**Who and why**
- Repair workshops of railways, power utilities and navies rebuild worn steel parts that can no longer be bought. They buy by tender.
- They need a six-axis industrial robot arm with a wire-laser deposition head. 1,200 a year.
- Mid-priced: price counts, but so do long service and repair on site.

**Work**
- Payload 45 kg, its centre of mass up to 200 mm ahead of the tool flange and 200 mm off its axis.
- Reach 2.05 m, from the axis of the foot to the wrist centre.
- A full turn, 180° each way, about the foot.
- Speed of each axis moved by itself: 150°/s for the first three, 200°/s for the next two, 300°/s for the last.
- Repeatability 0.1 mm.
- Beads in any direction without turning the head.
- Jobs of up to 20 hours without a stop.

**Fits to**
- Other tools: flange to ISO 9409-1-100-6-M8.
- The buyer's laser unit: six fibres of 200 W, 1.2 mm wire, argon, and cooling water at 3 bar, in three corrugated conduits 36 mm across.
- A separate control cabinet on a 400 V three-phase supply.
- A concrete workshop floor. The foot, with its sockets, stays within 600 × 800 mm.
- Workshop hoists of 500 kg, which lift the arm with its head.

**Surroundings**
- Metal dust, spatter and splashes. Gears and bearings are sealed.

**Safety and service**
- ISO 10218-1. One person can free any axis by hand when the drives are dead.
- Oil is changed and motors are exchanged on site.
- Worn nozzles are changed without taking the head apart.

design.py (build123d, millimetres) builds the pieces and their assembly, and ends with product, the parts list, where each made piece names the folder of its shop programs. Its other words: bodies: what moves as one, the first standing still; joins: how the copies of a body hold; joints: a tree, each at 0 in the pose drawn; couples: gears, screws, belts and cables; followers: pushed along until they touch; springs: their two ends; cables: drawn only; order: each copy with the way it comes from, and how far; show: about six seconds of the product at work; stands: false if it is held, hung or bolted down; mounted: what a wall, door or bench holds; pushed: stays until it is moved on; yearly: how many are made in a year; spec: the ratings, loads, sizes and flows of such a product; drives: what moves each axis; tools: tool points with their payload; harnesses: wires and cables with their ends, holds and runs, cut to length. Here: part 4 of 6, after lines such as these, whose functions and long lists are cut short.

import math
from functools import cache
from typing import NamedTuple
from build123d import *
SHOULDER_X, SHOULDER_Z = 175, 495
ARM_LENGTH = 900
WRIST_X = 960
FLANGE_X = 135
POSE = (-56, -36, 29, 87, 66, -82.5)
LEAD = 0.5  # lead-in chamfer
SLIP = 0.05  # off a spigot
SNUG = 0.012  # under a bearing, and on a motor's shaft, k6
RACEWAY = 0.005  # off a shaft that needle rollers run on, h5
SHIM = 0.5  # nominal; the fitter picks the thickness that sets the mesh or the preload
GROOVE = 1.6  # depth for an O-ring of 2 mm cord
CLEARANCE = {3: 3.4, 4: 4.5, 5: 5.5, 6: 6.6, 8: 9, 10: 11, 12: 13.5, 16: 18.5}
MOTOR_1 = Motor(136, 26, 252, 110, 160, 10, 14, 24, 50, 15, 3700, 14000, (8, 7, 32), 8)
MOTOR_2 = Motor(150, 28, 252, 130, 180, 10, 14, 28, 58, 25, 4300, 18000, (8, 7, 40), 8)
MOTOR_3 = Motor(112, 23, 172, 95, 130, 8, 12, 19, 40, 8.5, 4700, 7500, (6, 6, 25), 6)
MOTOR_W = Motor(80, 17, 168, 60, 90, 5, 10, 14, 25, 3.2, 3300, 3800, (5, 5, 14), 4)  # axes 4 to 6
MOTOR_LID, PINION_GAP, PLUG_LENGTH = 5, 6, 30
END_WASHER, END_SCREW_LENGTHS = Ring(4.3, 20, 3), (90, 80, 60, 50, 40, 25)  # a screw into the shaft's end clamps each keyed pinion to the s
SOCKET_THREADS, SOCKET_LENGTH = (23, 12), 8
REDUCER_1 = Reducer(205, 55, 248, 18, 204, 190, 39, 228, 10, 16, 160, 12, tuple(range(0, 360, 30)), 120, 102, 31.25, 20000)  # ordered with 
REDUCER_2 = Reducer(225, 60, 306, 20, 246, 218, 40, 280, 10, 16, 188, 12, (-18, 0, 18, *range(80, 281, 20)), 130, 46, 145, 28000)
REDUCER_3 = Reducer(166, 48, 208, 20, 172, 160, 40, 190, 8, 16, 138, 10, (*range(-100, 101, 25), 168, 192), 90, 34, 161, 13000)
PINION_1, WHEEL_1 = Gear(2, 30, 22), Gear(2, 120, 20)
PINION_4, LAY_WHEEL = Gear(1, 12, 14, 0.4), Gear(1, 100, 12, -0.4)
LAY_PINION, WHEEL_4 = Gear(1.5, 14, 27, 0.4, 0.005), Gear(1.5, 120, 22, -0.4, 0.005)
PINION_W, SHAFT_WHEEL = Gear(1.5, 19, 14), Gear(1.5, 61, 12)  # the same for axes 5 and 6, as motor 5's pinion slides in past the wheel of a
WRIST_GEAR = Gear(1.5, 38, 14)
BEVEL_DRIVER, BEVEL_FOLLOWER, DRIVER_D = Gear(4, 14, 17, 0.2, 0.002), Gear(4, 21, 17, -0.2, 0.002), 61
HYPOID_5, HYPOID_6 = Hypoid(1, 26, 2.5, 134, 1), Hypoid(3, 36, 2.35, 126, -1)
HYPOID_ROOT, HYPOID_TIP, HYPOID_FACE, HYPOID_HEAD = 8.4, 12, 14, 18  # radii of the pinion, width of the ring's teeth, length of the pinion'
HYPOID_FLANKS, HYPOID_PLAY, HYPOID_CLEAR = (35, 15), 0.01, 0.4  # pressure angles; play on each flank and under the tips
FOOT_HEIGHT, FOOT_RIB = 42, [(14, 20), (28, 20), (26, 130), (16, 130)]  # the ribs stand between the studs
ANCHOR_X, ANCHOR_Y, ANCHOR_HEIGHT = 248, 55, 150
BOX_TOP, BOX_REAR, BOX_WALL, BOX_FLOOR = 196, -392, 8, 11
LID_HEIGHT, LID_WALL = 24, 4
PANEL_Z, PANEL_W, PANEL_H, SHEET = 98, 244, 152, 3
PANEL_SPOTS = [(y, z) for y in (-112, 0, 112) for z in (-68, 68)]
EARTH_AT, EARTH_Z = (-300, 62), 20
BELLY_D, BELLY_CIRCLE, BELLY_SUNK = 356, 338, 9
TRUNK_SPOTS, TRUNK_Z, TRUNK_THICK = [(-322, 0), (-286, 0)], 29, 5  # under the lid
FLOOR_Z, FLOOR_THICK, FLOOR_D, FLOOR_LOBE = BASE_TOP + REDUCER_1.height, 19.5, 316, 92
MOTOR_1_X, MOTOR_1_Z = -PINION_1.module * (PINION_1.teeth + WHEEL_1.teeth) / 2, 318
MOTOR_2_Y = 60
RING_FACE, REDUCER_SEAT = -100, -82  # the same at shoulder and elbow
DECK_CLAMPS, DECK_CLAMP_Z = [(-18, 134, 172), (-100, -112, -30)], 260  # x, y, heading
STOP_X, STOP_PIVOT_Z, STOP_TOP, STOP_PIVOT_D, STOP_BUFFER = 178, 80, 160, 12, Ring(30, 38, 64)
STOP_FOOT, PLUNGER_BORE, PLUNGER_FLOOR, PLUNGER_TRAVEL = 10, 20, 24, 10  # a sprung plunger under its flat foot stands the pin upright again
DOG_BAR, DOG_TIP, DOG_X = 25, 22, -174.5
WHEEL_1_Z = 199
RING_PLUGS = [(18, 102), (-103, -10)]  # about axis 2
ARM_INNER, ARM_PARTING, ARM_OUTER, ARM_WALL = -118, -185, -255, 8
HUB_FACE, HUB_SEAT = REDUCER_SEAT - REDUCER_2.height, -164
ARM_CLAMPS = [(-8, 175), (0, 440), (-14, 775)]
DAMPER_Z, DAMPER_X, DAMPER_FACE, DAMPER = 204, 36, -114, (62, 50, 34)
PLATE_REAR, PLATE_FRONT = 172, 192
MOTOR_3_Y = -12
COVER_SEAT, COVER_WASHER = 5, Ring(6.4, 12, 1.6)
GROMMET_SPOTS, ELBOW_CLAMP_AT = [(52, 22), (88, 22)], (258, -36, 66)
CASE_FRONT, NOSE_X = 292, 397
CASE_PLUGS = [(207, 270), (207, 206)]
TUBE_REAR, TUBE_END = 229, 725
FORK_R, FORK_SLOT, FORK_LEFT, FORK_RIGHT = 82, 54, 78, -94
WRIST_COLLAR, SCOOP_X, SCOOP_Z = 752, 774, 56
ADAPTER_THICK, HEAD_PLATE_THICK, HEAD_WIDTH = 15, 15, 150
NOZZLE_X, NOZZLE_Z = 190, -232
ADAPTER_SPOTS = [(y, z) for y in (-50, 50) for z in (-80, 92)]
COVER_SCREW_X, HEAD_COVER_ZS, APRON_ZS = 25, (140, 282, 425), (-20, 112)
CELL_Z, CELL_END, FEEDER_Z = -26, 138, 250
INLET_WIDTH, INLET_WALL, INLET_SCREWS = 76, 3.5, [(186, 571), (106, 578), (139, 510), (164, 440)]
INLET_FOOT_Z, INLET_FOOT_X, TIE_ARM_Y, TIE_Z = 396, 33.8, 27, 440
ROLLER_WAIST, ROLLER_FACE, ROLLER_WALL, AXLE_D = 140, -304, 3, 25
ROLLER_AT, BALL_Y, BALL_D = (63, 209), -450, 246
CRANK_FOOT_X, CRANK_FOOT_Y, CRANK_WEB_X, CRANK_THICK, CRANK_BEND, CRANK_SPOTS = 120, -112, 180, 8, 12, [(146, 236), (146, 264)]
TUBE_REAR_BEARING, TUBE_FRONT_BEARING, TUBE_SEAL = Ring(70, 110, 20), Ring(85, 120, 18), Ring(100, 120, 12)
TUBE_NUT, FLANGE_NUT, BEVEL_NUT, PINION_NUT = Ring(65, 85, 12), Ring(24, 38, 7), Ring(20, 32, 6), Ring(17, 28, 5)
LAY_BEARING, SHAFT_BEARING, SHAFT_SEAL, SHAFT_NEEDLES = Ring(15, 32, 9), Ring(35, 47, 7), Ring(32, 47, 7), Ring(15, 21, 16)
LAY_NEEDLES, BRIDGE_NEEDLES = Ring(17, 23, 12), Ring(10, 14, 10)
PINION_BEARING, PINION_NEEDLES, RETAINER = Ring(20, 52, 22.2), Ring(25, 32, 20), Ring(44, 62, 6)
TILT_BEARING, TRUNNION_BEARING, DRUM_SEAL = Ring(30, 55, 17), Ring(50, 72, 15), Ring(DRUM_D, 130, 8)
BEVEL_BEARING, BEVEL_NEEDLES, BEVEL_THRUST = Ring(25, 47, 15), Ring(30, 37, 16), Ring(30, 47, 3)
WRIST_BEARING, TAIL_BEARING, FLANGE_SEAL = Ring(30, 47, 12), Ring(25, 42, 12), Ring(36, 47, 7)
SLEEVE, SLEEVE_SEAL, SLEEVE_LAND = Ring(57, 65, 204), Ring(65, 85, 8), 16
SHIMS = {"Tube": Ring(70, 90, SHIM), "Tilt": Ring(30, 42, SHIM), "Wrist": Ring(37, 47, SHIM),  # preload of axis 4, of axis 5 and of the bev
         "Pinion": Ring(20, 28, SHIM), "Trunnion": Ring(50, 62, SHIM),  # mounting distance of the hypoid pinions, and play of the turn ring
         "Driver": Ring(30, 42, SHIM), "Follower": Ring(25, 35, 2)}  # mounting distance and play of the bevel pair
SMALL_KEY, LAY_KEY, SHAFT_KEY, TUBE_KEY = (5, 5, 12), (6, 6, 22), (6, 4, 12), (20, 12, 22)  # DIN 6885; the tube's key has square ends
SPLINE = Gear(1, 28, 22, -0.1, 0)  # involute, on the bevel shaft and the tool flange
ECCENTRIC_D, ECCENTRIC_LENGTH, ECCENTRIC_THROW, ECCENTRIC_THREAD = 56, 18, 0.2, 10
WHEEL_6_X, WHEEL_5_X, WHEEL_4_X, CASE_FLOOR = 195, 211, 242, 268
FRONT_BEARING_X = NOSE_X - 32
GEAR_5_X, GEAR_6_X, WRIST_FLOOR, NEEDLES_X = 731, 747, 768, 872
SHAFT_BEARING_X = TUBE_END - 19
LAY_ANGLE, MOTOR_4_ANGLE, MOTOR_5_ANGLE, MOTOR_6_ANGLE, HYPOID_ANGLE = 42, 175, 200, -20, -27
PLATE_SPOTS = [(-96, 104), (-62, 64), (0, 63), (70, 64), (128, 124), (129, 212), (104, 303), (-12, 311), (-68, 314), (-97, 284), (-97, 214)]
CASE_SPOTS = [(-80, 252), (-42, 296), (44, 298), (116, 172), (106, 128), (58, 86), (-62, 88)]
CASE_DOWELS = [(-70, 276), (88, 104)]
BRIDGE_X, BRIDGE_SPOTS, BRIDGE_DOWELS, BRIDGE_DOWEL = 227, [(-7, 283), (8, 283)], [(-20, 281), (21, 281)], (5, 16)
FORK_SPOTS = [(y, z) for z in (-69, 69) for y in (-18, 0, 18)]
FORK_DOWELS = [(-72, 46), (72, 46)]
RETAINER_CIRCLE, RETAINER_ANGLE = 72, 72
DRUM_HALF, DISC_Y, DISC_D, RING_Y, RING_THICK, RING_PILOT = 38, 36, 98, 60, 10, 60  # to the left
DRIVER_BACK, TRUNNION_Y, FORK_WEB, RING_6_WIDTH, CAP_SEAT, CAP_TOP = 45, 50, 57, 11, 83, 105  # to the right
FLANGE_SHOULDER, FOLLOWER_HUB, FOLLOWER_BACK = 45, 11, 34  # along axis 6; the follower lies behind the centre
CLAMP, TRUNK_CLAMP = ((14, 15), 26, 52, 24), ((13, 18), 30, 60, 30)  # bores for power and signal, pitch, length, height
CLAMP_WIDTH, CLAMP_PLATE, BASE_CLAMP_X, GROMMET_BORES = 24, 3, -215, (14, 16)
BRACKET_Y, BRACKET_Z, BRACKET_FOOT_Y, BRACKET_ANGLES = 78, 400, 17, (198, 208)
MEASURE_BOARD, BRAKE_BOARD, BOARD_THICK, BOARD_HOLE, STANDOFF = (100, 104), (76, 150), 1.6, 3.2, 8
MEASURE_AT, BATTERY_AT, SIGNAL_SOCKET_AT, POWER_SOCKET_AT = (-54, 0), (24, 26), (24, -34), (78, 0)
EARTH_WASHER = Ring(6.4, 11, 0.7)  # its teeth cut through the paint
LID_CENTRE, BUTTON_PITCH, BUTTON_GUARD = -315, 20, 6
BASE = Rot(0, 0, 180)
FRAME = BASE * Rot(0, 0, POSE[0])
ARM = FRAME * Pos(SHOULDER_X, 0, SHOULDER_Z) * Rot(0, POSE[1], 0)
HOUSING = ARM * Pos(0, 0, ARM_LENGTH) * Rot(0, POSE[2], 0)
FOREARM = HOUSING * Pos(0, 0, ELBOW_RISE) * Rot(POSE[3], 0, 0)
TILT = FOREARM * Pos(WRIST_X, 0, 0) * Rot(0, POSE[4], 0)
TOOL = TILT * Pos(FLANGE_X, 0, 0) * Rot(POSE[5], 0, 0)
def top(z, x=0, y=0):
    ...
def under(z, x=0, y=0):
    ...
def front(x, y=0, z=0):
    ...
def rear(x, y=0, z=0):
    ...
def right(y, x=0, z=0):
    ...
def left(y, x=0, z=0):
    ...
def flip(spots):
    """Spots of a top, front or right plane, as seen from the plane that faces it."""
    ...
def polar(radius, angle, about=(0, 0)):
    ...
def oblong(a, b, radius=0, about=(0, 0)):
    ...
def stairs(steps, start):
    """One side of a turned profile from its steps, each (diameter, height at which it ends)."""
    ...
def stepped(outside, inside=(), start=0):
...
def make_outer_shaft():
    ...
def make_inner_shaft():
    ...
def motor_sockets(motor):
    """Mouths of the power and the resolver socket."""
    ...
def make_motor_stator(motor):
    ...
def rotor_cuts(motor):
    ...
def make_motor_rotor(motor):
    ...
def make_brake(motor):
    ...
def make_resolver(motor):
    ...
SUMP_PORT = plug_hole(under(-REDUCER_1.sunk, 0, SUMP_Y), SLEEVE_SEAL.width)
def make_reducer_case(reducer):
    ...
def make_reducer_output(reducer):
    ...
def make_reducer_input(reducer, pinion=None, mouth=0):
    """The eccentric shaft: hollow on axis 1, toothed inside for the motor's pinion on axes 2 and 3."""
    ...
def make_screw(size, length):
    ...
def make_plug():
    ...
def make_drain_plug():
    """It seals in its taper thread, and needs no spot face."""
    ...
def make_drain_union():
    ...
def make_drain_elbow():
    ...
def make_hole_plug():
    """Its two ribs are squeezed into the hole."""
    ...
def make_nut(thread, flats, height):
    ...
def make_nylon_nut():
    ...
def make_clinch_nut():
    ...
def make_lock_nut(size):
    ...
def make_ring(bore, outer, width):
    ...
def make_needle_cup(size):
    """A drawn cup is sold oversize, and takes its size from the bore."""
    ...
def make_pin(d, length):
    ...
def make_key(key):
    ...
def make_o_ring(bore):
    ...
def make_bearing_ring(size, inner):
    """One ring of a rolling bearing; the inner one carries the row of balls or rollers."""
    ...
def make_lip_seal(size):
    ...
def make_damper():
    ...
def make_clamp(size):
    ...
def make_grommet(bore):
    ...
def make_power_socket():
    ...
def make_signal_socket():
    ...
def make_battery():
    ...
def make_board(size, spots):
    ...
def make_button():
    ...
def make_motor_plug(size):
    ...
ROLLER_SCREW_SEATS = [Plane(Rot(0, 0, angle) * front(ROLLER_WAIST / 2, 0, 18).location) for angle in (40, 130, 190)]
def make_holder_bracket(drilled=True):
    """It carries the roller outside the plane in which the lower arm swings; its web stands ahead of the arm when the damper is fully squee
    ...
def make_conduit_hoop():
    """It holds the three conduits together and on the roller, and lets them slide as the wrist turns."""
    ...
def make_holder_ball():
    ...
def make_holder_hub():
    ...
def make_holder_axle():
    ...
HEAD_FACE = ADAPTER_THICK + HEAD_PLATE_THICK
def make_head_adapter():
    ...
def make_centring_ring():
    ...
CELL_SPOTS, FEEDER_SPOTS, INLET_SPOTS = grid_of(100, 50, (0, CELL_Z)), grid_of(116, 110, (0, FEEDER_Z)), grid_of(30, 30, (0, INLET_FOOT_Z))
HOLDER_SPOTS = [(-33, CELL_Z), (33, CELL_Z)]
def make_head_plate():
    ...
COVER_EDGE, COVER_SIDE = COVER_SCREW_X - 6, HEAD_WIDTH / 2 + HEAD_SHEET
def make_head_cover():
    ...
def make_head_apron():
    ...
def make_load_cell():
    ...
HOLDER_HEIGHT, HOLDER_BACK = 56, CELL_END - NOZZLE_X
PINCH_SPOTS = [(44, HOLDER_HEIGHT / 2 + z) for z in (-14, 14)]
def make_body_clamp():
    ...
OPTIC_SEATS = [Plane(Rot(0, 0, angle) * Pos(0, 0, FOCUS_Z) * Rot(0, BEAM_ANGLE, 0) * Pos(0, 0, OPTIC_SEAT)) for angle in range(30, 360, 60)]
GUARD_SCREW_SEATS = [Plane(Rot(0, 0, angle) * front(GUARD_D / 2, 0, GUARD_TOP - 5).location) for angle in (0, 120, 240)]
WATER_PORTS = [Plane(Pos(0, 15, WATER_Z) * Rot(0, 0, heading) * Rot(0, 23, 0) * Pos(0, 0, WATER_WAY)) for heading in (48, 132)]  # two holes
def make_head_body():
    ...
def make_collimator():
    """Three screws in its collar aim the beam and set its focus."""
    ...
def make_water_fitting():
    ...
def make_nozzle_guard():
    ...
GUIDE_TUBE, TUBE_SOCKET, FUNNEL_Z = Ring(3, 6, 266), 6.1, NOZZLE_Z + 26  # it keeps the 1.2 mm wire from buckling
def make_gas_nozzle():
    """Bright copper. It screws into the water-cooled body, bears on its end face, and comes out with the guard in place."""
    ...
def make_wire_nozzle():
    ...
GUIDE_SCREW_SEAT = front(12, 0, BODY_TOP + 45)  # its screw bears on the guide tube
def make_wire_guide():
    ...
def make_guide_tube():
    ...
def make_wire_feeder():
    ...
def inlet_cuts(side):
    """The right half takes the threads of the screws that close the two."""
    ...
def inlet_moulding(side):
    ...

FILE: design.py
def make_hose_inlet(side):
    with BuildPart() as half:
        add(inlet_moulding(side))
        machine(inlet_cuts(side))
    return half.part


FOOT_LINE = [(INLET_FOOT_X + SHEET, -24), (INLET_FOOT_X + SHEET, TIE_ARM_Y), (NOZZLE_X + 14, TIE_ARM_Y)]
TIE_ARM = [(HEAD_FACE, INLET_FOOT_Z - 22), (150, INLET_FOOT_Z - 22, 20), (NOZZLE_X + 14, TIE_Z - 8, 10), (NOZZLE_X + 14, TIE_Z + 14, 5), (NOZZLE_X - 14, TIE_Z + 14, 5),
           (NOZZLE_X - 14, INLET_FOOT_Z + 22, 8), (HEAD_FACE, INLET_FOOT_Z + 22)]


def make_inlet_foot_plate():
    """It spreads the load of the screws over the plastic, and the head's lines are tied to its arm."""
    with BuildPart() as plate:
        pad(top(INLET_FOOT_Z - 30), folded(FOOT_LINE, SHEET), 100)
        pad(right(INLET_WIDTH / 2), TIE_ARM, INLET_WIDTH, mode=Mode.INTERSECT)
        for side in (-1, 1):
            pad(left(TIE_ARM_Y, NOZZLE_X + 6 * side, TIE_Z), oblong(4, 10, 1), SHEET, mode=Mode.SUBTRACT)
        machine([Cut("drill", "screws", front(INLET_FOOT_X + SHEET), CLEARANCE[5], SHEET, INLET_SPOTS)])
    return plate.part


# ================================================================ places
def spun(angle):
    return Rot(0, 0, angle)


def seat(link, on, angle=0):
    return link * on.location * spun(angle)


def row(link, on, spots=((0, 0),)):
    return [link * on.location * Pos(*spot) for spot in spots]


def meshed(driver, phase, follower, toward):
    """The turn at which a gear meshes with another whose first tooth stands at phase."""
    step = 360 / follower.teeth
    return (toward + 180 + step / 2 + (toward - phase) * driver.teeth / follower.teeth) % step


AT_REDUCER = [seat(BASE, REDUCER_1_SEAT), seat(FRAME, REDUCER_2_SEAT), seat(HOUSING, REDUCER_3_SEAT)]
AT_OUTPUT = [seat(FRAME, REDUCER_1_SEAT), seat(ARM, right(REDUCER_SEAT)), seat(ARM, right(REDUCER_SEAT, 0, ARM_LENGTH))]
AT_MOTOR = [seat(FRAME, MOTOR_1_SEAT, 90), seat(FRAME, MOTOR_2_SEAT, 180), seat(HOUSING, MOTOR_3_SEAT, -90),
            *(seat(HOUSING, rear(PLATE_REAR, *spot)) for spot in WRIST_MOTORS)]
MOTORS, REDUCERS = (MOTOR_1, MOTOR_2, MOTOR_3, MOTOR_W, MOTOR_W, MOTOR_W), (REDUCER_1, REDUCER_2, REDUCER_3)
LAY_PHASE = meshed(WHEEL_4, POSE[3] + 90, LAY_PINION, LAY_ANGLE)
AT_PINION = [seat(FRAME, under(MOTOR_1_Z - PINION_GAP, MOTOR_1_X), -meshed(WHEEL_1, 0, PINION_1, 180)),
             seat(FRAME, right(MOTOR_2_Y - PINION_GAP, SHOULDER_X, SHOULDER_Z)), seat(HOUSING, right(MOTOR_3_Y - PINION_GAP)),
             *(seat(HOUSING, front(PLATE_REAR + PINION_GAP, *spot), phase) for spot, phase in zip(WRIST_MOTORS, (
                 meshed(LAY_WHEEL, LAY_PHASE, PINION_4, MOTOR_4_ANGLE), *(meshed(SHAFT_WHEEL, POSE[3], PINION_W, a) for a in (MOTOR_5_ANGLE, MOTOR_6_ANGLE)))))]
AT_ROTOR = [place * Rot(180, 0, 0) * Pos(0, 0, PINION_GAP) for place in AT_PINION]
AT_LAY = seat(HOUSING, front(PLATE_FRONT - LAY_BEARING.width, *LAY_AT), LAY_PHASE)
HYPOIDS, HYPOID_PHASES = (HYPOID_5, HYPOID_6), [meshed(WRIST_GEAR, 0, WRIST_GEAR, angle) for angle in (HYPOID_ANGLE, 180 - HYPOID_ANGLE)]
AT_HYPOID = [seat(FOREARM, front(0, *spot), phase) for spot, phase in zip(HYPOID_SPOTS, HYPOID_PHASES)]
AT_RETAINERS = [seat(FOREARM, front(WRIST_FLOOR - RETAINER.width, *spot), angle) for spot, angle in zip(HYPOID_SPOTS, RETAINER_TURNS)]
AT_SHAFTS, AT_ECCENTRIC = seat(FOREARM, front(0)), seat(HOUSING, front(CASE_FLOOR, *ECCENTRIC_AT), LAY_ANGLE + 90)
AT_DRIVER, AT_FOLLOWER = seat(TILT, right(0), 180), seat(TILT, rear(0), 180)
AT_PANEL, AT_LID, AT_BOTTOM = seat(BASE, PANEL, 180), BASE * Pos(LID_CENTRE, 0, BOX_TOP), BASE * Pos(0, 0, BELLY_SUNK - SHEET)
AT_MEASURE, AT_BRAKE = seat(AT_PANEL, under(SHEET - STANDOFF, *MEASURE_AT)), AT_LID * Pos(0, 0, LID_HEIGHT - 14 - BOARD_THICK)
AT_PLUNGER, AT_DRAIN_ELBOW = BASE * Pos(STOP_X, 0, PLUNGER_FLOOR), seat(AT_REDUCER[0], SUMP_PORT.on)
AT_DRUM, AT_FLANGE = seat(TILT, left(0)), seat(TOOL, front(-FLANGE_X))
AT_WRIST_COVER, AT_SIDE_CAP = seat(FOREARM, FORK_FACE), seat(FOREARM, right(0, WRIST_X))
AT_ROLLER, AT_NOZZLE = seat(HOUSING, right(ROLLER_FACE, *ROLLER_AT)), TOOL * Pos(NOZZLE_X, 0, 0)
AT_BODY_CLAMP = AT_NOZZLE * Pos(0, 0, CELL_Z - HOLDER_HEIGHT / 2)
AT_TRUNK_CLAMPS = [BASE * Pos(BASE_CLAMP_X, 0, TRUNK_Z + TRUNK_THICK), seat(FRAME, top(BRACKET_Z, 0, TRUNK_CLAMP_Y), 90)]
AT_CLAMPS = [seat(FRAME, top(DECK_CLAMP_Z, *DECK_CLAMPS[0][:2]), DECK_CLAMPS[0][2]), seat(FRAME, REAR_CLAMP_SEAT, 180),
             seat(FRAME, top(DECK_CLAMP_Z, *DECK_CLAMPS[1][:2]), DECK_CLAMPS[1][2]),
             *(seat(ARM, right(ARM_OUTER - 4, *spot), 90) for spot in ARM_CLAMPS), seat(HOUSING, ELBOW_CLAMP_SEAT, -90)]
AT_DAMPERS = [*row(ARM, left(DAMPER_FACE, 0, DAMPER_Z), [(-DAMPER_X, 0), (DAMPER_X, 0)]), *(seat(HOUSING, on) for on in ELBOW_DAMPER_SEATS)]
AT_PLUGS = [seat(FRAME, OIL_PORT_1), *row(FRAME, RING_PORTS, flip(RING_PLUGS)), *row(HOUSING, CASE_PORTS, flip(CASE_PLUGS)), seat(AT_WRIST_COVER, WRIST_PORT),
            seat(HOUSING, FILLER_3), seat(FOREARM, FORK_PORT)]
AT_DRAIN_PLUGS = [seat(BASE, DRAIN_1), seat(HOUSING, DRAIN_3), seat(FRAME, DRAIN_2)]
AT_LAY_NEEDLES, AT_BRIDGE = seat(HOUSING, front(CASE_FLOOR + ECCENTRIC_RECESS, *LAY_AT)), seat(HOUSING, front(BRIDGE_X))
AT_SHAFT_BEARINGS = [seat(FOREARM, front(x)) for x in (TUBE_REAR, SHAFT_BEARING_X)]
INPUT_GEAR_XS = (GEAR_5_X, GEAR_6_X)
HYPOID_KEYS = [shaft_keyseats(PINION_BEARING.bore, SHAFT_KEY, [x + 11]) for x in INPUT_GEAR_XS]


def keyed(place, keyseats):
    return [place * cut.on.location * Pos(0, 0, -cut.depth) for cut in keyseats]


AT_MOTOR_KEY = [keyed(place, rotor_cuts(motor)[:1])[0] for place, motor in zip(AT_ROTOR, MOTORS)]
AT_PINION_END = [place * Pos(0, 0, GEARS[f"motor {axis} pinion"].outside[-1][1]) for axis, place in enumerate(AT_PINION, 1)]


# ================================================================ lapped gear pairs of the wrist, bought
def thread_flanks(hypoid, radius):
    """How far the rear and the front flank of a hypoid pinion's thread lie from its middle."""
    return [hand * (math.pi * hypoid.module / 4 + ((HYPOID_ROOT + HYPOID_TIP) / 2 - radius) * math.tan(math.radians(angle))) for hand, angle in zip((-1, 1), HYPOID_FLANKS)]


def head_start(hypoid):
    """Where the pinion's teeth begin, from axis 5."""
    return 1 - hypoid.ring / 2


def make_hypoid_pinion(k):
    """Its needle bearing sits right behind the teeth; the nut clamps input gear, thrust bearing and shim against the collar."""
    hypoid, gear_x, neck = HYPOIDS[k], INPUT_GEAR_XS[k], WRIST_X + head_start(HYPOIDS[k])
    twist = hypoid.side * 360 / (math.pi * hypoid.module * hypoid.starts)  # degrees a millimetre
    pitch, radii, edges = -hypoid.side * 360 / hypoid.starts, [HYPOID_ROOT + (HYPOID_TIP - HYPOID_ROOT) * n / 12 for n in range(13)], []
    for middle in (n * pitch for n in range(hypoid.starts)):
        rise, fall = ([(r, middle - twist * thread_flanks(hypoid, r)[flank]) for r in radii] for flank in (0, 1))
        edges += [Edge.make_spline([Vector(polar(*p)) for p in points]) for points in (rise, fall)]
        edges += [Edge.make_three_point_arc(polar(r, a), polar(r, (a + b) / 2), polar(r, b))
                  for r, a, b in ((HYPOID_TIP, rise[-1][1], fall[-1][1]), (HYPOID_ROOT, fall[0][1], rise[0][1] + pitch))]
    with BuildPart() as pinion:
        turn(long_shaft([(PINION_NUT.bore, gear_x + 2), (PINION_BEARING.bore + SNUG, PINION_COLLAR), (28, PINION_COLLAR + 5), (PINION_NEEDLES.bore - RACEWAY, neck)],
                        (), gear_x - PINION_NUT.width - 0.5))
        add(Solid.extrude_linear_with_rotation(top(neck) * Face(Wire(edges)), (0, 0, neck), (0, 0, HYPOID_HEAD), twist * HYPOID_HEAD))
        machine(HYPOID_KEYS[k])
    return pinion.part


def generate_teeth(k):
    """Cuts a ring gear's gaps: the room that its pinion's thread sweeps as the two turn."""
    hypoid, (axis, aside) = HYPOIDS[k], map(abs, HYPOID_SPOTS[k])
    lead, roll = hypoid.module * hypoid.starts / 2, hypoid.module * hypoid.teeth / 2  # the thread's advance for a radian of the pinion, and of the ring

    def on_flank(radius, height, flank):
        reaches = []
        for turned in (math.asin(aside / radius) + n / 400 for n in range(-80, 81)):
            x, y = -radius * math.cos(turned), radius * math.sin(turned) - aside
            reaches.append(head_start(hypoid) - x - lead * math.atan2(y, height) + roll * turned + thread_flanks(hypoid, math.hypot(y, height))[flank])
        reach = max(reaches) + HYPOID_PLAY if flank else min(reaches) - HYPOID_PLAY
        return Vector(*polar(radius, 180 - hypoid.side * math.degrees(reach / roll)), axis + height)

    radii, levels = [hypoid.ring / 2 + 0.5 - (HYPOID_FACE + 1) * n / 6 for n in range(7)], []
    for height in (HYPOID_ROOT + (HYPOID_TIP + HYPOID_CLEAR - HYPOID_ROOT) * n / 3 for n in range(4)):
        a, b = ([on_flank(r, height, flank) for r in radii] for flank in (0, 1))
        levels.append(Wire([Edge.make_spline(a), Edge.make_line(a[-1], b[-1]), Edge.make_spline(b[::-1]), Edge.make_line(b[0], a[0])]))
    with PolarLocations(0, hypoid.teeth, (HYPOID_PHASES[k] - 180 * k) * lead / roll - hypoid.side * POSE[4]):
        add(Solid.make_loft(levels), mode=Mode.SUBTRACT)


def toothed_rim(hypoid, web, back):
    inner, outer, tips = hypoid.ring / 2 - HYPOID_FACE, hypoid.ring / 2, HYPOID_5_AT[0] + HYPOID_ROOT + HYPOID_CLEAR
    return [(inner, web), (inner, tips), (outer, tips), (outer, back - LEAD), (outer - LEAD, back)]


def make_tilt_ring_gear():
    back, relief = RING_Y + RING_THICK, RING_Y + 3.5
    with BuildPart() as ring:
        turn([(RING_PILOT / 2, RING_Y), (DISC_D / 2, RING_Y), (DISC_D / 2, relief), *toothed_rim(HYPOID_5, relief, back), (RING_PILOT / 2, back)])
        generate_teeth(0)
        machine([Cut("drill", "screws", top(back), CLEARANCE[6], RING_THICK, RING_SPOTS)])
    return ring.part


def spline_bore(first=0):
    """The bore of a hub that bears on the spline's flanks, without play."""
    with BuildSketch() as bore:
        Circle(tip(SPLINE) / 2 + SLIP)
        add([Rot(0, 0, first) * gap for gap in tooth_gaps(SPLINE)], mode=Mode.SUBTRACT)
        Circle(tip(SPLINE) / 2 - 1.6 * SPLINE.module)
    return bore.sketch


def make_turn_ring_gear():
    """It is dished, to reach round the boss of the trunnion's bearing."""
    web, back = RING_6_HUB + 2, RING_6_BACK - 1.5
    with BuildPart() as ring:
        turn([(0, RING_6_HUB), (25, RING_6_HUB), (27, web), *toothed_rim(HYPOID_6, web, back), (16.5, back), (16.5, RING_6_BACK), (0, RING_6_BACK)])
        generate_teeth(1)
        extrude(spline_bore(), RING_6_BACK, mode=Mode.SUBTRACT)
    return ring.part


def bevel_teeth(gear, mate):
    """The crown of a straight bevel gear, from toe to heel, and one gap with spherical involute flanks. The cone's apex is at the origin."""
    cone, slope = gear.module * math.hypot(gear.teeth, mate.teeth) / 2, math.atan2(gear.teeth, mate.teeth)
    toe, base = 1 - gear.width / cone, math.asin(math.sin(slope) * math.cos(PRESSURE))
    root, crest = ((gear.shift + share) * gear.module for share in (-1.2, 1))

    def unwound(angle):
        return math.acos(math.cos(angle) / math.cos(base)) / math.sin(base) - math.acos(math.tan(base) / math.tan(angle))

    def on_flank(angle, hand, share):
        half = hand * (math.pi / gear.teeth - half_tooth(gear) - unwound(slope) + unwound(max(angle, base)))
        ray = Vector(math.sin(angle) * math.cos(half), math.sin(angle) * math.sin(half), math.cos(angle))
        return ray * (share * cone / ray.dot(Vector(math.sin(slope), 0, math.cos(slope))))

    def gap_at(share):
        low, high = (slope + math.atan(rise / cone) for rise in (root, crest + 0.3 * gear.module))
        a, b = ([on_flank(angle, hand, share) for angle in along_flank(max(low, base), high)] for hand in (-1, 1))
        floor = [b[0], *[on_flank(low, hand, share) for hand in (1, -1)] * (low < base), a[0]]
        return Wire([Edge.make_spline(a), Edge.make_line(a[-1], b[-1]), Edge.make_spline(b[::-1]), *map(Edge.make_line, floor, floor[1:])])

    crown = [polar(share * rise, -math.degrees(slope), polar(share * cone, 90 - math.degrees(slope))) for share, rise in ((toe, root - 0.5), (toe, crest), (1, crest), (1, root - 0.5))]
    return crown, Solid.make_loft([gap_at(toe - 0.05), gap_at(1.05)], ruled=True)


def make_bevel_driver():
    crown, gap = bevel_teeth(BEVEL_DRIVER, BEVEL_FOLLOWER)
    shank = [(BEVEL_NEEDLES.bore - RACEWAY, RING_6_HUB), (tip(SPLINE), RING_6_BACK - 0.5), (BEVEL_BEARING.bore + SNUG, BEVEL_END - 1), (BEVEL_NUT.bore, SHANK_END)]
    with BuildPart() as gear:
        turn([(0, crown[0][1]), *crown, (23, DRIVER_BACK), *stairs(shank, DRIVER_BACK), (0, SHANK_END)])
        Cylinder(DRIVER_D / 2, 4 * SHANK_END, mode=Mode.INTERSECT)
        with PolarLocations(0, BEVEL_DRIVER.teeth):
            add(gap, mode=Mode.SUBTRACT)
        hob(SPLINE._replace(width=RING_6_WIDTH), RING_6_HUB)
    return gear.part


def make_bevel_follower():
    crown, gap = bevel_teeth(BEVEL_FOLLOWER, BEVEL_DRIVER)
    with BuildPart() as gear:
        turn([(0, FOLLOWER_HUB), (21, FOLLOWER_HUB), (21, crown[0][1]), *crown, (36, FOLLOWER_BACK), (0, FOLLOWER_BACK)])
        with PolarLocations(0, BEVEL_FOLLOWER.teeth, 180 / BEVEL_FOLLOWER.teeth):
            add(gap, mode=Mode.SUBTRACT)
        extrude(spline_bore(-POSE[5]), FOLLOWER_BACK, mode=Mode.SUBTRACT)
    return gear.part


# ================================================================ screws: name, thread, length, places
# Screws are of class 12.9. They and the bearing nuts are set with thread locker, and flat joints and covers with flange sealant; neither is drawn
SCREWS = {
    "Bottom plate screw": (5, 12, row(BASE, BELLY.offset(SHEET), BELLY_SPOTS)),
    "Trunk bracket screw": (6, 16, row(BASE, top(TRUNK_Z + TRUNK_THICK), TRUNK_SPOTS)),
    "Earth screw": (6, 10, row(BASE, top(EARTH_Z + EARTH_WASHER.width, *EARTH_AT))),
    "Connector plate screw": (6, 12, [AT_PANEL * Pos(a, b, SHEET * (2 if min(a, b) >= 0 else 1)) for a, b in PANEL_SPOTS]),
    "Power socket screw": (4, 12, row(AT_PANEL, top(SHEET + 4), POWER_SPOTS)),
    "Signal socket screw": (3, 6, row(AT_PANEL, top(SHEET + 3), SIGNAL_SPOTS)),
    "Battery screw": (3, 6, row(AT_PANEL, under(-3), flip(STRAP_SPOTS))),
    "Measurement board screw": (3, 8, row(AT_MEASURE, top(BOARD_THICK), MEASURE_SPOTS)),
    "Brake board screw": (3, 8, row(AT_BRAKE, under(0), BRAKE_SPOTS)),
    "Base lid screw": (6, 25, row(AT_LID, top(LID_HEIGHT - 8), LID_SCREW_SPOTS)),
    **{f"Reducer {k + 1} case screw": (r.case_screw, 35, row(AT_REDUCER[k], top(r.flange), case_spots(r))) for k, r in enumerate(REDUCERS)},
    "Reducer 1 output screw": (12, 40, row(FRAME, top(FLOOR_TOP), out_spots(REDUCER_1))),
    "Reducer 2 output screw": (12, 60, row(ARM, right(HUB_SEAT), out_spots(REDUCER_2))),
    "Reducer 3 output screw": (10, 60, row(ARM, right(HUB_SEAT, 0, ARM_LENGTH), out_spots(REDUCER_3))),
    "Frame screw": (10, 25, row(FRAME, under(FLOOR_Z + 10), flip(FLOOR_SPOTS))),
    "Centre gear screw": (6, 20, row(FRAME, top(WHEEL_1_Z + 10), WHEEL_1_SPOTS)),
    **{f"Motor {k + 1} screw": (m.screw, length, row(AT_MOTOR[k], top(m.flange), motor_spots(m))) for k, (m, length) in enumerate(zip(MOTORS, (30, 30, 20)))},
    **{f"Pinion {k + 1} screw": (m.end_screw, length, row(AT_PINION_END[k], top(END_WASHER.width * (k > 3)))) for k, (m, length) in enumerate(zip(MOTORS, END_SCREW_LENGTHS))},
    "Bridge screw": (6, 20, row(AT_BRIDGE, under(0), flip(BRIDGE_SPOTS))),
    "Wrist motor screw": (5, 20, [place for at in AT_MOTOR[3:] for place in row(at, top(MOTOR_W.flange), motor_spots(MOTOR_W))]),
    "Motor lid screw": (4, 12, [place for at, m in zip(AT_MOTOR, MOTORS[:2]) for place in row(at, top(m.length + MOTOR_LID), lid_spots(m))]),
    "Cable bracket screw": (6, 12, row(FRAME, left(BRACKET_FOOT_Y + SHEET), flip(BRACKET_SPOTS))),
    "Trunk clamp screw": (6, 45, [at * Pos(0, 0, TRUNK_CLAMP[3] + CLAMP_PLATE) for at in AT_TRUNK_CLAMPS]),
    "Cable clamp screw": (6, 35, [at * Pos(0, 0, CLAMP[3] + CLAMP_PLATE) for at in AT_CLAMPS]),
    "Damper screw": (8, 20, [at * Pos(x, 0, 9) for at in AT_DAMPERS for x in (-15, 15)]),
    "Motor plate screw": (8, 25, row(HOUSING, front(PLATE_FRONT - 9), PLATE_SPOTS)),

    "Gear case screw": (8, 35, row(HOUSING, rear(PLATE_REAR), flip(CASE_SPOTS))),
    "Rear cover screw": (6, 16, row(HOUSING, SEAM.offset(COVER_SEAT + COVER_WASHER.width), COVER_SPOTS)),
    "Wrist screw": (8, 40, row(FOREARM, front(WRIST_COLLAR - 2), FORK_SPOTS)),
    "Retainer screw": (6, 20, row(FOREARM, rear(WRIST_FLOOR - RETAINER.width), flip(retainer_spots(RETAINER_CIRCLE)))),
    "Wrist cover screw": (5, 20, row(AT_WRIST_COVER, top(10), WRIST_COVER_SPOTS)),
    "Side cap screw": (5, 16, row(AT_SIDE_CAP, SIDE_CAP_CUTS[0].on, CAP_SPOTS)),
    "Ring gear screw": (6, 45, row(AT_DRUM, top(RING_Y + RING_THICK), RING_SPOTS)),
    "Tool screw": (8, 20, row(TOOL, front(ADAPTER_THICK - 8.5), TOOL_SPOTS)),
    "Head plate screw": (8, 25, row(TOOL, front(HEAD_FACE), ADAPTER_SPOTS)),
    "Load cell screw": (6, 20, row(TOOL, front(HEAD_FACE + 8), CELL_SPOTS)),
    "Feeder screw": (6, 16, row(TOOL, front(HEAD_FACE + 6), FEEDER_SPOTS)),
    "Body clamp screw": (6, 30, row(TOOL, front(CELL_END + 19), HOLDER_SPOTS)),
    "Pinch screw": (5, 25, row(AT_BODY_CLAMP, right(-14), PINCH_SPOTS)),
    "Guard screw": (3, 8, [seat(AT_NOZZLE, on) for on in GUARD_SCREW_SEATS]),
    "Guide screw": (4, 12, row(AT_NOZZLE, GUIDE_SCREW_SEAT.offset(GUIDE_TUBE.outer / 2))),
    "Inlet foot screw": (5, 20, row(TOOL, front(INLET_FOOT_X + SHEET), INLET_SPOTS)),
    "Inlet screw": (5, 16, row(TOOL, left(INLET_WALL), flip(INLET_SCREWS))),
    "Head cover screw": (4, 10, [seat(TOOL, side(y, COVER_SCREW_X, z)) for side, y in ((left, COVER_SIDE), (right, -COVER_SIDE)) for z in HEAD_COVER_ZS + APRON_ZS]),
    "Holder bracket screw": (8, 20, row(HOUSING, right(CRANK_FOOT_Y - CRANK_THICK), CRANK_SPOTS)),
    "Axle screw": (10, 25, row(AT_ROLLER, under(-CRANK_THICK))),
    "Holder screw": (5, 16, [seat(AT_ROLLER, on) for on in ROLLER_SCREW_SEATS])}


def screws(name):
    size, length, places = SCREWS[name]
    return [place * make_screw(size, length) for place in places]


def o_ring(place, bore, z, way):
    return place * Pos(0, 0, z + way * GROOVE / 2) * make_o_ring(bore)


if __name__ == "__main__":
    wrist_stator, wrist_rotor = make_motor_stator(MOTOR_W), make_motor_rotor(MOTOR_W)
    wrist_brake, wrist_resolver, anchor_nut = make_brake(MOTOR_W), make_resolver(MOTOR_W), make_nut(16, 24, 14.8)
    anchor = make_turned(stepped([(16, 0)], start=-ANCHOR_HEIGHT))
    collimator, fitting, retainer = make_collimator(), make_water_fitting(), make_bearing_retainer()
    assembly = Compound(children=[
        BASE * make_base(),  # Base-1
        *[place * anchor for place in row(BASE, top(ANCHOR_HEIGHT), ANCHOR_SPOTS)],  # Anchor stud
        *[place * make_ring(17, 30, 3) for place in row(BASE, top(FOOT_HEIGHT), ANCHOR_SPOTS)],  # Anchor washer
        *[place * anchor_nut for place in row(BASE, top(FOOT_HEIGHT + 3), ANCHOR_SPOTS)],  # Anchor nut
        *[place * make_hole_plug() for place in row(BASE, REDUCER_1_SEAT, LUG_SPOTS)],  # Hole plug
        seat(BASE, top(EARTH_Z, *EARTH_AT)) * make_ring(*EARTH_WASHER),  # Earth washer-1
        AT_BOTTOM * make_bottom_plate(),  # Bottom plate-1
        BASE * Pos(0, 0, TRUNK_Z) * make_trunk_bracket(),  # Trunk bracket-1
        AT_PANEL * make_connector_plate(),  # Connector plate-1
        AT_PANEL * Pos(0, 0, SHEET) * make_outlet_bracket(),  # Outlet bracket-1
        AT_PANEL * Pos(*POWER_SOCKET_AT, SHEET) * make_power_socket(),  # Power socket-1
        *[place * make_nylon_nut() for place in row(AT_PANEL, under(0), flip(POWER_SPOTS))],  # Power socket nut
        AT_PANEL * Pos(*SIGNAL_SOCKET_AT, SHEET) * make_signal_socket(),  # Signal socket-1
        seat(AT_PANEL, under(0, *BATTERY_AT)) * make_battery(),  # Battery-1
        *[place * make_ring(3, 4.2, STANDOFF) for place in row(AT_PANEL, under(SHEET), flip(STANDOFF_SPOTS))],  # Standoff
        AT_MEASURE * make_board(MEASURE_BOARD, MEASURE_SPOTS),  # Measurement board-1
        AT_LID * make_base_lid(),  # Base lid-1
        AT_BRAKE * make_board(BRAKE_BOARD, BRAKE_SPOTS),  # Brake board-1
        *[place * make_button() for place in row(AT_LID, top(LID_HEIGHT), BUTTON_SPOTS)],  # Button cap
        BASE * Pos(STOP_X, 0, STOP_PIVOT_Z) * make_stop_pin(),  # Stop pin-1
        seat(BASE, under(STOP_TOP, STOP_X)) * make_ring(*STOP_BUFFER),  # Stop buffer-1
        AT_PLUNGER * make_stop_plunger(),  # Stop plunger-1
        AT_PLUNGER * make_stop_spring(),  # Stop spring-1
        seat(BASE, front(STOP_X - 37, 0, STOP_PIVOT_Z)) * make_pin(STOP_PIVOT_D, 80),  # Stop pivot-1
        AT_REDUCER[0] * make_reducer_case(REDUCER_1),  # Reducer 1 case-1
        AT_OUTPUT[0] * make_reducer_output(REDUCER_1),  # Reducer 1 output-1
        AT_OUTPUT[0] * make_reducer_input(REDUCER_1),  # Reducer 1 input-1
        o_ring(AT_REDUCER[0], REDUCER_1.body + 4, 0, 1),  # Reducer 1 case O-ring-1
        o_ring(AT_OUTPUT[0], REDUCER_1.spigot + 8, REDUCER_1.height, -1),  # Reducer 1 output O-ring-1
        AT_MOTOR[0] * make_motor_stator(MOTOR_1),  # Motor 1 stator-1
        AT_ROTOR[0] * make_motor_rotor(MOTOR_1),  # Motor 1 rotor-1
        AT_MOTOR[0] * make_brake(MOTOR_1),  # Motor 1 brake-1
        AT_MOTOR[0] * make_resolver(MOTOR_1),  # Motor 1 resolver-1
        o_ring(AT_MOTOR[0], MOTOR_1.pilot + 6, 0, 1),  # Motor 1 O-ring-1
        AT_PINION[0] * make_gear("motor 1 pinion"),  # Motor 1 pinion-1
        AT_MOTOR_KEY[0] * make_key(MOTOR_1.key),  # Motor 1 key-1
        AT_REDUCER[1] * make_reducer_case(REDUCER_2),  # Reducer 2 case-1
        AT_OUTPUT[1] * make_reducer_output(REDUCER_2),  # Reducer 2 output-1
        AT_REDUCER[1] * make_reducer_input(REDUCER_2, "motor 2 pinion", REDUCER_SEAT - MOTOR_2_Y + PINION_GAP),  # Reducer 2 input-1
        o_ring(AT_REDUCER[1], REDUCER_2.body + 4, 0, 1),  # Reducer 2 case O-ring-1
        o_ring(AT_OUTPUT[1], REDUCER_2.spigot + 8, REDUCER_2.height, -1),  # Reducer 2 output O-ring-1
        AT_MOTOR[1] * make_motor_stator(MOTOR_2),  # Motor 2 stator-1
        AT_ROTOR[1] * make_motor_rotor(MOTOR_2),  # Motor 2 rotor-1
        AT_MOTOR[1] * make_brake(MOTOR_2),  # Motor 2 brake-1
        AT_MOTOR[1] * make_resolver(MOTOR_2),  # Motor 2 resolver-1
        o_ring(AT_MOTOR[1], MOTOR_2.pilot + 6, 0, 1),  # Motor 2 O-ring-1
        AT_PINION[1] * make_gear("motor 2 pinion"),  # Motor 2 pinion-1
        AT_MOTOR_KEY[1] * make_key(MOTOR_2.key),  # Motor 2 key-1
        AT_REDUCER[2] * make_reducer_case(REDUCER_3),  # Reducer 3 case-1
        AT_OUTPUT[2] * make_reducer_output(REDUCER_3),  # Reducer 3 output-1
        AT_REDUCER[2] * make_reducer_input(REDUCER_3, "motor 3 pinion", REDUCER_SEAT - MOTOR_3_Y + PINION_GAP),  # Reducer 3 input-1
        o_ring(AT_REDUCER[2], REDUCER_3.body + 4, 0, 1),  # Reducer 3 case O-ring-1
        o_ring(AT_OUTPUT[2], REDUCER_3.spigot + 8, REDUCER_3.height, -1),  # Reducer 3 output O-ring-1
        AT_MOTOR[2] * make_motor_stator(MOTOR_3),  # Motor 3 stator-1
        AT_ROTOR[2] * make_motor_rotor(MOTOR_3),  # Motor 3 rotor-1
        AT_MOTOR[2] * make_brake(MOTOR_3),  # Motor 3 brake-1
        AT_MOTOR[2] * make_resolver(MOTOR_3),  # Motor 3 resolver-1
        o_ring(AT_MOTOR[2], MOTOR_3.pilot + 6, 0, 1),  # Motor 3 O-ring-1
        AT_PINION[2] * make_gear("motor 3 pinion"),  # Motor 3 pinion-1
        AT_MOTOR_KEY[2] * make_key(MOTOR_3.key),  # Motor 3 key-1
        AT_REDUCER[0] * Pos(0, 0, -REDUCER_1.sunk) * make_lip_seal(SLEEVE_SEAL),  # Sleeve seal-1
        FRAME * Pos(0, 0, FLOOR_Z) * make_frame_floor(),  # Frame floor-1
        FRAME * Pos(DOG_X, 0, FLOOR_Z) * make_stop_dog(),  # Stop dog-1
        FRAME * Pos(0, 0, WHEEL_1_Z) * make_gear("centre gear"),  # Centre gear-1
        FRAME * make_frame(),  # Frame-1
        FRAME * Pos(0, 0, SLEEVE_TOP - SLEEVE.width) * make_cable_sleeve(),  # Cable sleeve-1
        AT_MOTOR[0] * Pos(0, 0, MOTOR_1.length) * make_motor_lid(MOTOR_1),  # Motor 1 lid-1
        AT_MOTOR[1] * Pos(0, 0, MOTOR_2.length) * make_motor_lid(MOTOR_2),  # Motor 2 lid-1
        *[seat(place, motor_sockets(motor)[0]) * make_motor_plug(SOCKET_THREADS[0]) for place, motor in zip(AT_MOTOR, MOTORS[:2])],  # Motor plug
        *[seat(place, motor_sockets(motor)[1]) * make_motor_plug(SOCKET_THREADS[1]) for place, motor in zip(AT_MOTOR, MOTORS[:2])],  # Resolver plug
        FRAME * make_cable_bracket(),  # Cable bracket-1
        *[place * make_clamp(TRUNK_CLAMP) for place in AT_TRUNK_CLAMPS],  # Trunk clamp
        *[seat(place, under(-thick)) * make_clinch_nut() for place, thick in zip(AT_TRUNK_CLAMPS, (TRUNK_THICK, SHEET))],  # Clamp nut
        *[place * make_clamp(CLAMP) for place in AT_CLAMPS],  # Cable clamp
        *[place * make_plug() for place in AT_PLUGS],  # Oil plug
        *[place * make_drain_plug() for place in AT_DRAIN_PLUGS],  # Drain plug
        AT_DRAIN_ELBOW * make_drain_elbow(),  # Drain elbow-1
        seat(BASE, DRAIN_UNION_SEAT) * make_drain_union(),  # Drain union-1
        ARM * make_lower_arm(),  # Lower arm-1
        *[place * make_damper() for place in AT_DAMPERS],  # Damper
        HOUSING * make_arm_housing(),  # Arm housing-1
        HOUSING * make_rear_cover(),  # Rear cover-1
        seat(HOUSING, front(PLATE_REAR, *GROMMET_SPOTS[0])) * make_grommet(GROMMET_BORES[0]),  # Grommet-1
        seat(HOUSING, front(PLATE_REAR, *GROMMET_SPOTS[1])) * make_grommet(GROMMET_BORES[1]),  # Signal grommet-1
        seat(HOUSING, front(PLATE_REAR)) * make_motor_plate(),  # Motor plate-1
        *[place * make_pin(8, 20) for place in row(HOUSING, front(PLATE_FRONT - 10), CASE_DOWELS)],  # Dowel
        HOUSING * make_gear_case(),  # Gear case-1
        *[place * wrist_stator for place in AT_MOTOR[3:]],  # Wrist motor stator
        *[place * wrist_rotor for place in AT_ROTOR[3:]],  # Wrist motor rotor
        *[place * wrist_brake for place in AT_MOTOR[3:]],  # Wrist motor brake
        *[place * wrist_resolver for place in AT_MOTOR[3:]],  # Wrist motor resolver
        *[o_ring(place, MOTOR_W.pilot + 6, 0, 1) for place in AT_MOTOR[3:]],  # Wrist motor O-ring
        *[place * make_key(MOTOR_W.key) for place in AT_MOTOR_KEY[3:]],  # Wrist motor key
        *[place * make_ring(*END_WASHER) for place in AT_PINION_END[4:]],  # Pinion washer
        AT_PINION[3] * make_gear("motor 4 pinion"),  # Motor 4 pinion-1
        AT_PINION[4] * make_gear("motor 5 pinion"),  # Motor 5 pinion-1
        AT_PINION[5] * make_gear("motor 6 pinion"),  # Motor 6 pinion-1
        AT_LAY * make_gear("lay shaft"),  # Lay shaft-1
        AT_LAY * Pos(0, 0, LAY_SHOULDER - LAY_HUB) * make_gear("lay wheel"),  # Lay wheel-1
        keyed(AT_LAY, GEARS["lay shaft"].cuts)[0] * make_key(LAY_KEY),  # Lay key-1
        AT_LAY * make_ring(LAY_BEARING.bore, 20.4, LAY_BEARING.width),  # Lay bearing inner-1
        AT_LAY * make_ring(20.5, *LAY_BEARING[1:]),  # Lay bearing outer-1
        AT_LAY_NEEDLES * make_needle_cup(LAY_NEEDLES),  # Lay needle bearing-1
        AT_BRIDGE * make_pinion_bridge(),  # Pinion bridge-1
        AT_BRIDGE * Pos(*WRIST_MOTORS[0]) * make_needle_cup(BRIDGE_NEEDLES),  # Bridge needle bearing-1
        *[place * make_pin(*BRIDGE_DOWEL) for place in row(AT_BRIDGE, top(BRIDGE_NEEDLES.width - BRIDGE_DOWEL[1] / 2), BRIDGE_DOWELS)],  # Bridge dowel
        AT_ECCENTRIC * make_lay_eccentric(),  # Lay eccentric-1
        seat(HOUSING, ECCENTRIC_SEAT) * make_ring(10.7, 18, 1.5),  # Eccentric washer-1
        seat(HOUSING, ECCENTRIC_SEAT.offset(1.5)) * make_nut(ECCENTRIC_THREAD, 16, 8.4),  # Eccentric nut-1
        seat(FOREARM, rear(TUBE_SHOULDER)) * make_ring(*SHIMS["Tube"]),  # Tube shim-1
        seat(FOREARM, front(CASE_FLOOR)) * make_bearing_ring(TUBE_REAR_BEARING, True),  # Rear tube bearing inner-1
        seat(FOREARM, front(CASE_FLOOR)) * make_bearing_ring(TUBE_REAR_BEARING, False),  # Rear tube bearing outer-1
        seat(FOREARM, front(FRONT_BEARING_X)) * make_bearing_ring(TUBE_FRONT_BEARING, True),  # Front tube bearing inner-1
        seat(FOREARM, front(FRONT_BEARING_X)) * make_bearing_ring(TUBE_FRONT_BEARING, False),  # Front tube bearing outer-1
        seat(FOREARM, rear(NOSE_X)) * make_lip_seal(TUBE_SEAL),  # Tube seal-1
        FOREARM * make_forearm_tube(),  # Forearm tube-1
        seat(FOREARM, rear(NOSE_X + 2)) * make_seal_ring(),  # Seal ring-1
        keyed(FOREARM, [keyseat(TUBE_KEY_SEAT, TUBE_KEY)])[0] * make_key(TUBE_KEY),  # Tube key-1
        seat(FOREARM, front(WHEEL_4_X), 90) * make_gear("tube wheel"),  # Tube wheel-1
        seat(FOREARM, rear(WHEEL_4_X)) * make_lock_nut(TUBE_NUT),  # Tube nut-1
        *[place * make_bearing_ring(SHAFT_BEARING, True) for place in AT_SHAFT_BEARINGS],  # Shaft bearing inner
        *[place * make_bearing_ring(SHAFT_BEARING, False) for place in AT_SHAFT_BEARINGS],  # Shaft bearing outer
        seat(FOREARM, front(TUBE_END - 9)) * make_lip_seal(SHAFT_SEAL),  # Shaft seal-1
        AT_SHAFTS * make_outer_shaft(),  # Outer shaft-1
        *[AT_SHAFTS * Pos(0, 0, x) * make_needle_cup(SHAFT_NEEDLES) for x in (WHEEL_5_X + NEEDLE_SEAT - SHAFT_NEEDLES.width, OUTER_END - NEEDLE_SEAT)],  # Shaft needle bearing
        AT_SHAFTS * make_inner_shaft(),  # Inner shaft-1
        *[place * make_key(SHAFT_KEY) for at, seats in zip([AT_SHAFTS, *AT_HYPOID], [OUTER_CUTS, *HYPOID_KEYS]) for place in keyed(at, seats)],  # Shaft key
        *[place * make_key(SMALL_KEY) for place in keyed(AT_SHAFTS, INNER_CUTS)],  # Inner shaft key
        seat(FOREARM, front(WHEEL_5_X)) * make_gear("outer shaft wheel"),  # Outer shaft wheel-1
        seat(FOREARM, front(WHEEL_6_X)) * make_gear("inner shaft wheel"),  # Inner shaft wheel-1
        seat(FOREARM, front(GEAR_5_X)) * make_gear("outer shaft gear"),  # Outer shaft gear-1
        seat(FOREARM, front(GEAR_6_X)) * make_gear("inner shaft gear"),  # Inner shaft gear-1
        *[place * make_pin(8, 20) for place in row(FOREARM, front(TUBE_END - 10), FORK_DOWELS)],  # Dowel
        FOREARM * make_wrist_fork(),  # Wrist fork-1
        AT_HYPOID[0] * make_hypoid_pinion(0),  # Tilt hypoid pinion-1
        AT_HYPOID[1] * make_hypoid_pinion(1),  # Turn hypoid pinion-1
        AT_HYPOID[0] * Pos(0, 0, GEAR_5_X) * make_gear("tilt input gear"),  # Tilt input gear-1
        AT_HYPOID[1] * Pos(0, 0, GEAR_6_X) * make_gear("turn input gear"),  # Turn input gear-1
        *[place * Pos(0, 0, WRIST_FLOOR) * make_bearing_ring(PINION_BEARING, True) for place in AT_HYPOID],  # Pinion bearing inner
        *[place * Pos(0, 0, WRIST_FLOOR) * make_bearing_ring(PINION_BEARING, False) for place in AT_HYPOID],  # Pinion bearing outer
        *[place * Pos(0, 0, NEEDLES_X) * make_needle_cup(PINION_NEEDLES) for place in AT_HYPOID],  # Pinion needle bearing
        *[place * Pos(0, 0, PINION_COLLAR - SHIM) * make_ring(*SHIMS["Pinion"]) for place in AT_HYPOID],  # Pinion shim
        *[seat(place, under(x)) * make_lock_nut(PINION_NUT) for place, x in zip(AT_HYPOID, INPUT_GEAR_XS)],  # Pinion nut
        *[place * retainer for place in AT_RETAINERS],  # Bearing retainer
        AT_DRUM * make_tilt_housing(),  # Tilt housing-1
        *[seat(TILT, on) * make_lip_seal(DRUM_SEAL) for on in (right(-FORK_SLOT / 2 - 2), left(FORK_SLOT / 2 + 2))],  # Drum seal
        seat(TILT, right(-TRUNNION_Y)) * make_ring(*SHIMS["Trunnion"]),  # Trunnion shim-1
        seat(TILT, left(-TRUNNION_END)) * make_bearing_ring(TRUNNION_BEARING, True),  # Trunnion bearing inner-1
        seat(TILT, left(-TRUNNION_END)) * make_bearing_ring(TRUNNION_BEARING, False),  # Trunnion bearing outer-1
        AT_DRUM * make_support_disc(),  # Support disc-1
        AT_DRUM * Pos(0, 0, RING_Y - SHIM) * make_ring_gear_shim(),  # Ring gear shim-1
        AT_DRUM * Pos(0, 0, FORK_LEFT - SHIM) * make_ring(*SHIMS["Tilt"]),  # Tilt shim-1
        AT_DRUM * make_tilt_ring_gear(),  # Tilt ring gear-1
        AT_WRIST_COVER * make_bearing_ring(TILT_BEARING, True),  # Tilt bearing inner-1
        AT_WRIST_COVER * make_bearing_ring(TILT_BEARING, False),  # Tilt bearing outer-1
        *[place * make_pin(8, 20) for place in row(AT_WRIST_COVER, top(-10), WRIST_COVER_DOWELS)],  # Dowel
        AT_WRIST_COVER * make_wrist_cover(),  # Wrist cover-1
        AT_DRIVER * make_bevel_driver(),  # Bevel driver-1

        seat(AT_DRIVER, under(TRUNNION_END - 0.5)) * make_needle_cup(BEVEL_NEEDLES),  # Bevel needle bearing-1
        seat(AT_DRIVER, top(TRUNNION_END)) * make_ring(*SHIMS["Driver"]),  # Driver shim-1
        seat(AT_DRIVER, under(RING_6_HUB)) * make_ring(*BEVEL_THRUST),  # Bevel thrust bearing-1
        AT_DRIVER * make_turn_ring_gear(),  # Turn ring gear-1
        seat(AT_DRIVER, top(RING_6_BACK)) * make_bearing_ring(BEVEL_BEARING, True),  # Bevel bearing inner-1
        seat(AT_DRIVER, top(RING_6_BACK)) * make_bearing_ring(BEVEL_BEARING, False),  # Bevel bearing outer-1
        seat(AT_DRIVER, top(BEVEL_END)) * make_lock_nut(BEVEL_NUT),  # Bevel nut-1
        seat(AT_SIDE_CAP, top(BEVEL_END)) * make_ring(*SHIMS["Wrist"]),  # Wrist shim-1
        AT_SIDE_CAP * make_side_cap(),  # Side cap-1
        AT_FOLLOWER * make_bevel_follower(),  # Bevel follower-1
        seat(AT_FOLLOWER, top(FOLLOWER_BACK)) * make_ring(*SHIMS["Follower"]),  # Follower shim-1
        AT_FLANGE * make_flange_spacer(),  # Flange spacer-1
        seat(TILT, front(FRONT_SEAT)) * make_bearing_ring(WRIST_BEARING, True),  # Wrist bearing inner-1
        seat(TILT, front(FRONT_SEAT)) * make_bearing_ring(WRIST_BEARING, False),  # Wrist bearing outer-1
        seat(TILT, rear(-TAIL_SEAT)) * make_bearing_ring(TAIL_BEARING, True),  # Tail bearing inner-1
        seat(TILT, rear(-TAIL_SEAT)) * make_bearing_ring(TAIL_BEARING, False),  # Tail bearing outer-1
        seat(TILT, rear(FLANGE_SHOULDER + FLANGE_SEAL.width + 0.5)) * make_lip_seal(FLANGE_SEAL),  # Flange seal-1
        AT_FLANGE * make_tool_flange(),  # Tool flange-1
        seat(TILT, rear(FLANGE_TAIL)) * make_lock_nut(FLANGE_NUT),  # Flange nut-1
        seat(TILT, rear(FLANGE_TAIL)) * make_tail_cap(),  # Tail cap-1
        HOUSING * make_holder_bracket(),  # Holder bracket-1
        HOUSING * make_conduit_hoop(),  # Conduit hoop-1
        AT_ROLLER * make_holder_axle(),  # Holder axle-1
        AT_ROLLER * make_holder_hub(),  # Holder hub-1
        AT_ROLLER * make_holder_ball(),  # Holder ball-1
        seat(TOOL, front(-7)) * make_centring_ring(),  # Centring ring-1
        seat(TOOL, front(-10, *TOOL_DOWEL)) * make_pin(8, 20),  # Dowel-7
        seat(FRAME, top(FLOOR_TOP - 10, *FLOOR_DOWEL)) * make_pin(8, 20),  # Dowel-8
        seat(TOOL, front(0)) * make_head_adapter(),  # Head adapter-1
        seat(TOOL, front(ADAPTER_THICK)) * make_head_plate(),  # Head plate-1
        TOOL * make_load_cell(),  # Load cell-1
        TOOL * make_wire_feeder(),  # Wire feeder-1
        AT_BODY_CLAMP * make_body_clamp(),  # Body clamp-1
        AT_NOZZLE * make_head_body(),  # Head body-1
        *[seat(AT_NOZZLE, on) * collimator for on in OPTIC_SEATS],  # Collimator
        *[seat(AT_NOZZLE, on) * fitting for on in WATER_PORTS],  # Water fitting
        AT_NOZZLE * make_wire_guide(),  # Wire guide-1
        AT_NOZZLE * Pos(0, 0, FUNNEL_Z) * make_guide_tube(),  # Guide tube-1
        AT_NOZZLE * make_wire_nozzle(),  # Wire nozzle-1
        AT_NOZZLE * make_nozzle_guard(),  # Nozzle guard-1
        AT_NOZZLE * make_gas_nozzle(),  # Gas nozzle-1
        TOOL * make_hose_inlet(1),  # Left hose inlet-1
        TOOL * make_hose_inlet(-1),  # Right hose inlet-1
        TOOL * make_inlet_foot_plate(),  # Inlet foot plate-1
        TOOL * make_head_apron(),  # Head apron-1
        TOOL * make_head_cover(),  # Head cover-1
        *screws("Bottom plate screw"),  # Bottom plate screw
        *screws("Trunk bracket screw"),  # Trunk bracket screw
        *screws("Earth screw"),  # Earth screw
        *screws("Connector plate screw"),  # Connector plate screw
        *screws("Power socket screw"),  # Power socket screw
        *screws("Signal socket screw"),  # Signal socket screw
        *screws("Battery screw"),  # Battery screw
        *screws("Measurement board screw"),  # Measurement board screw
        *screws("Brake board screw"),  # Brake board screw
        *screws("Base lid screw"),  # Base lid screw
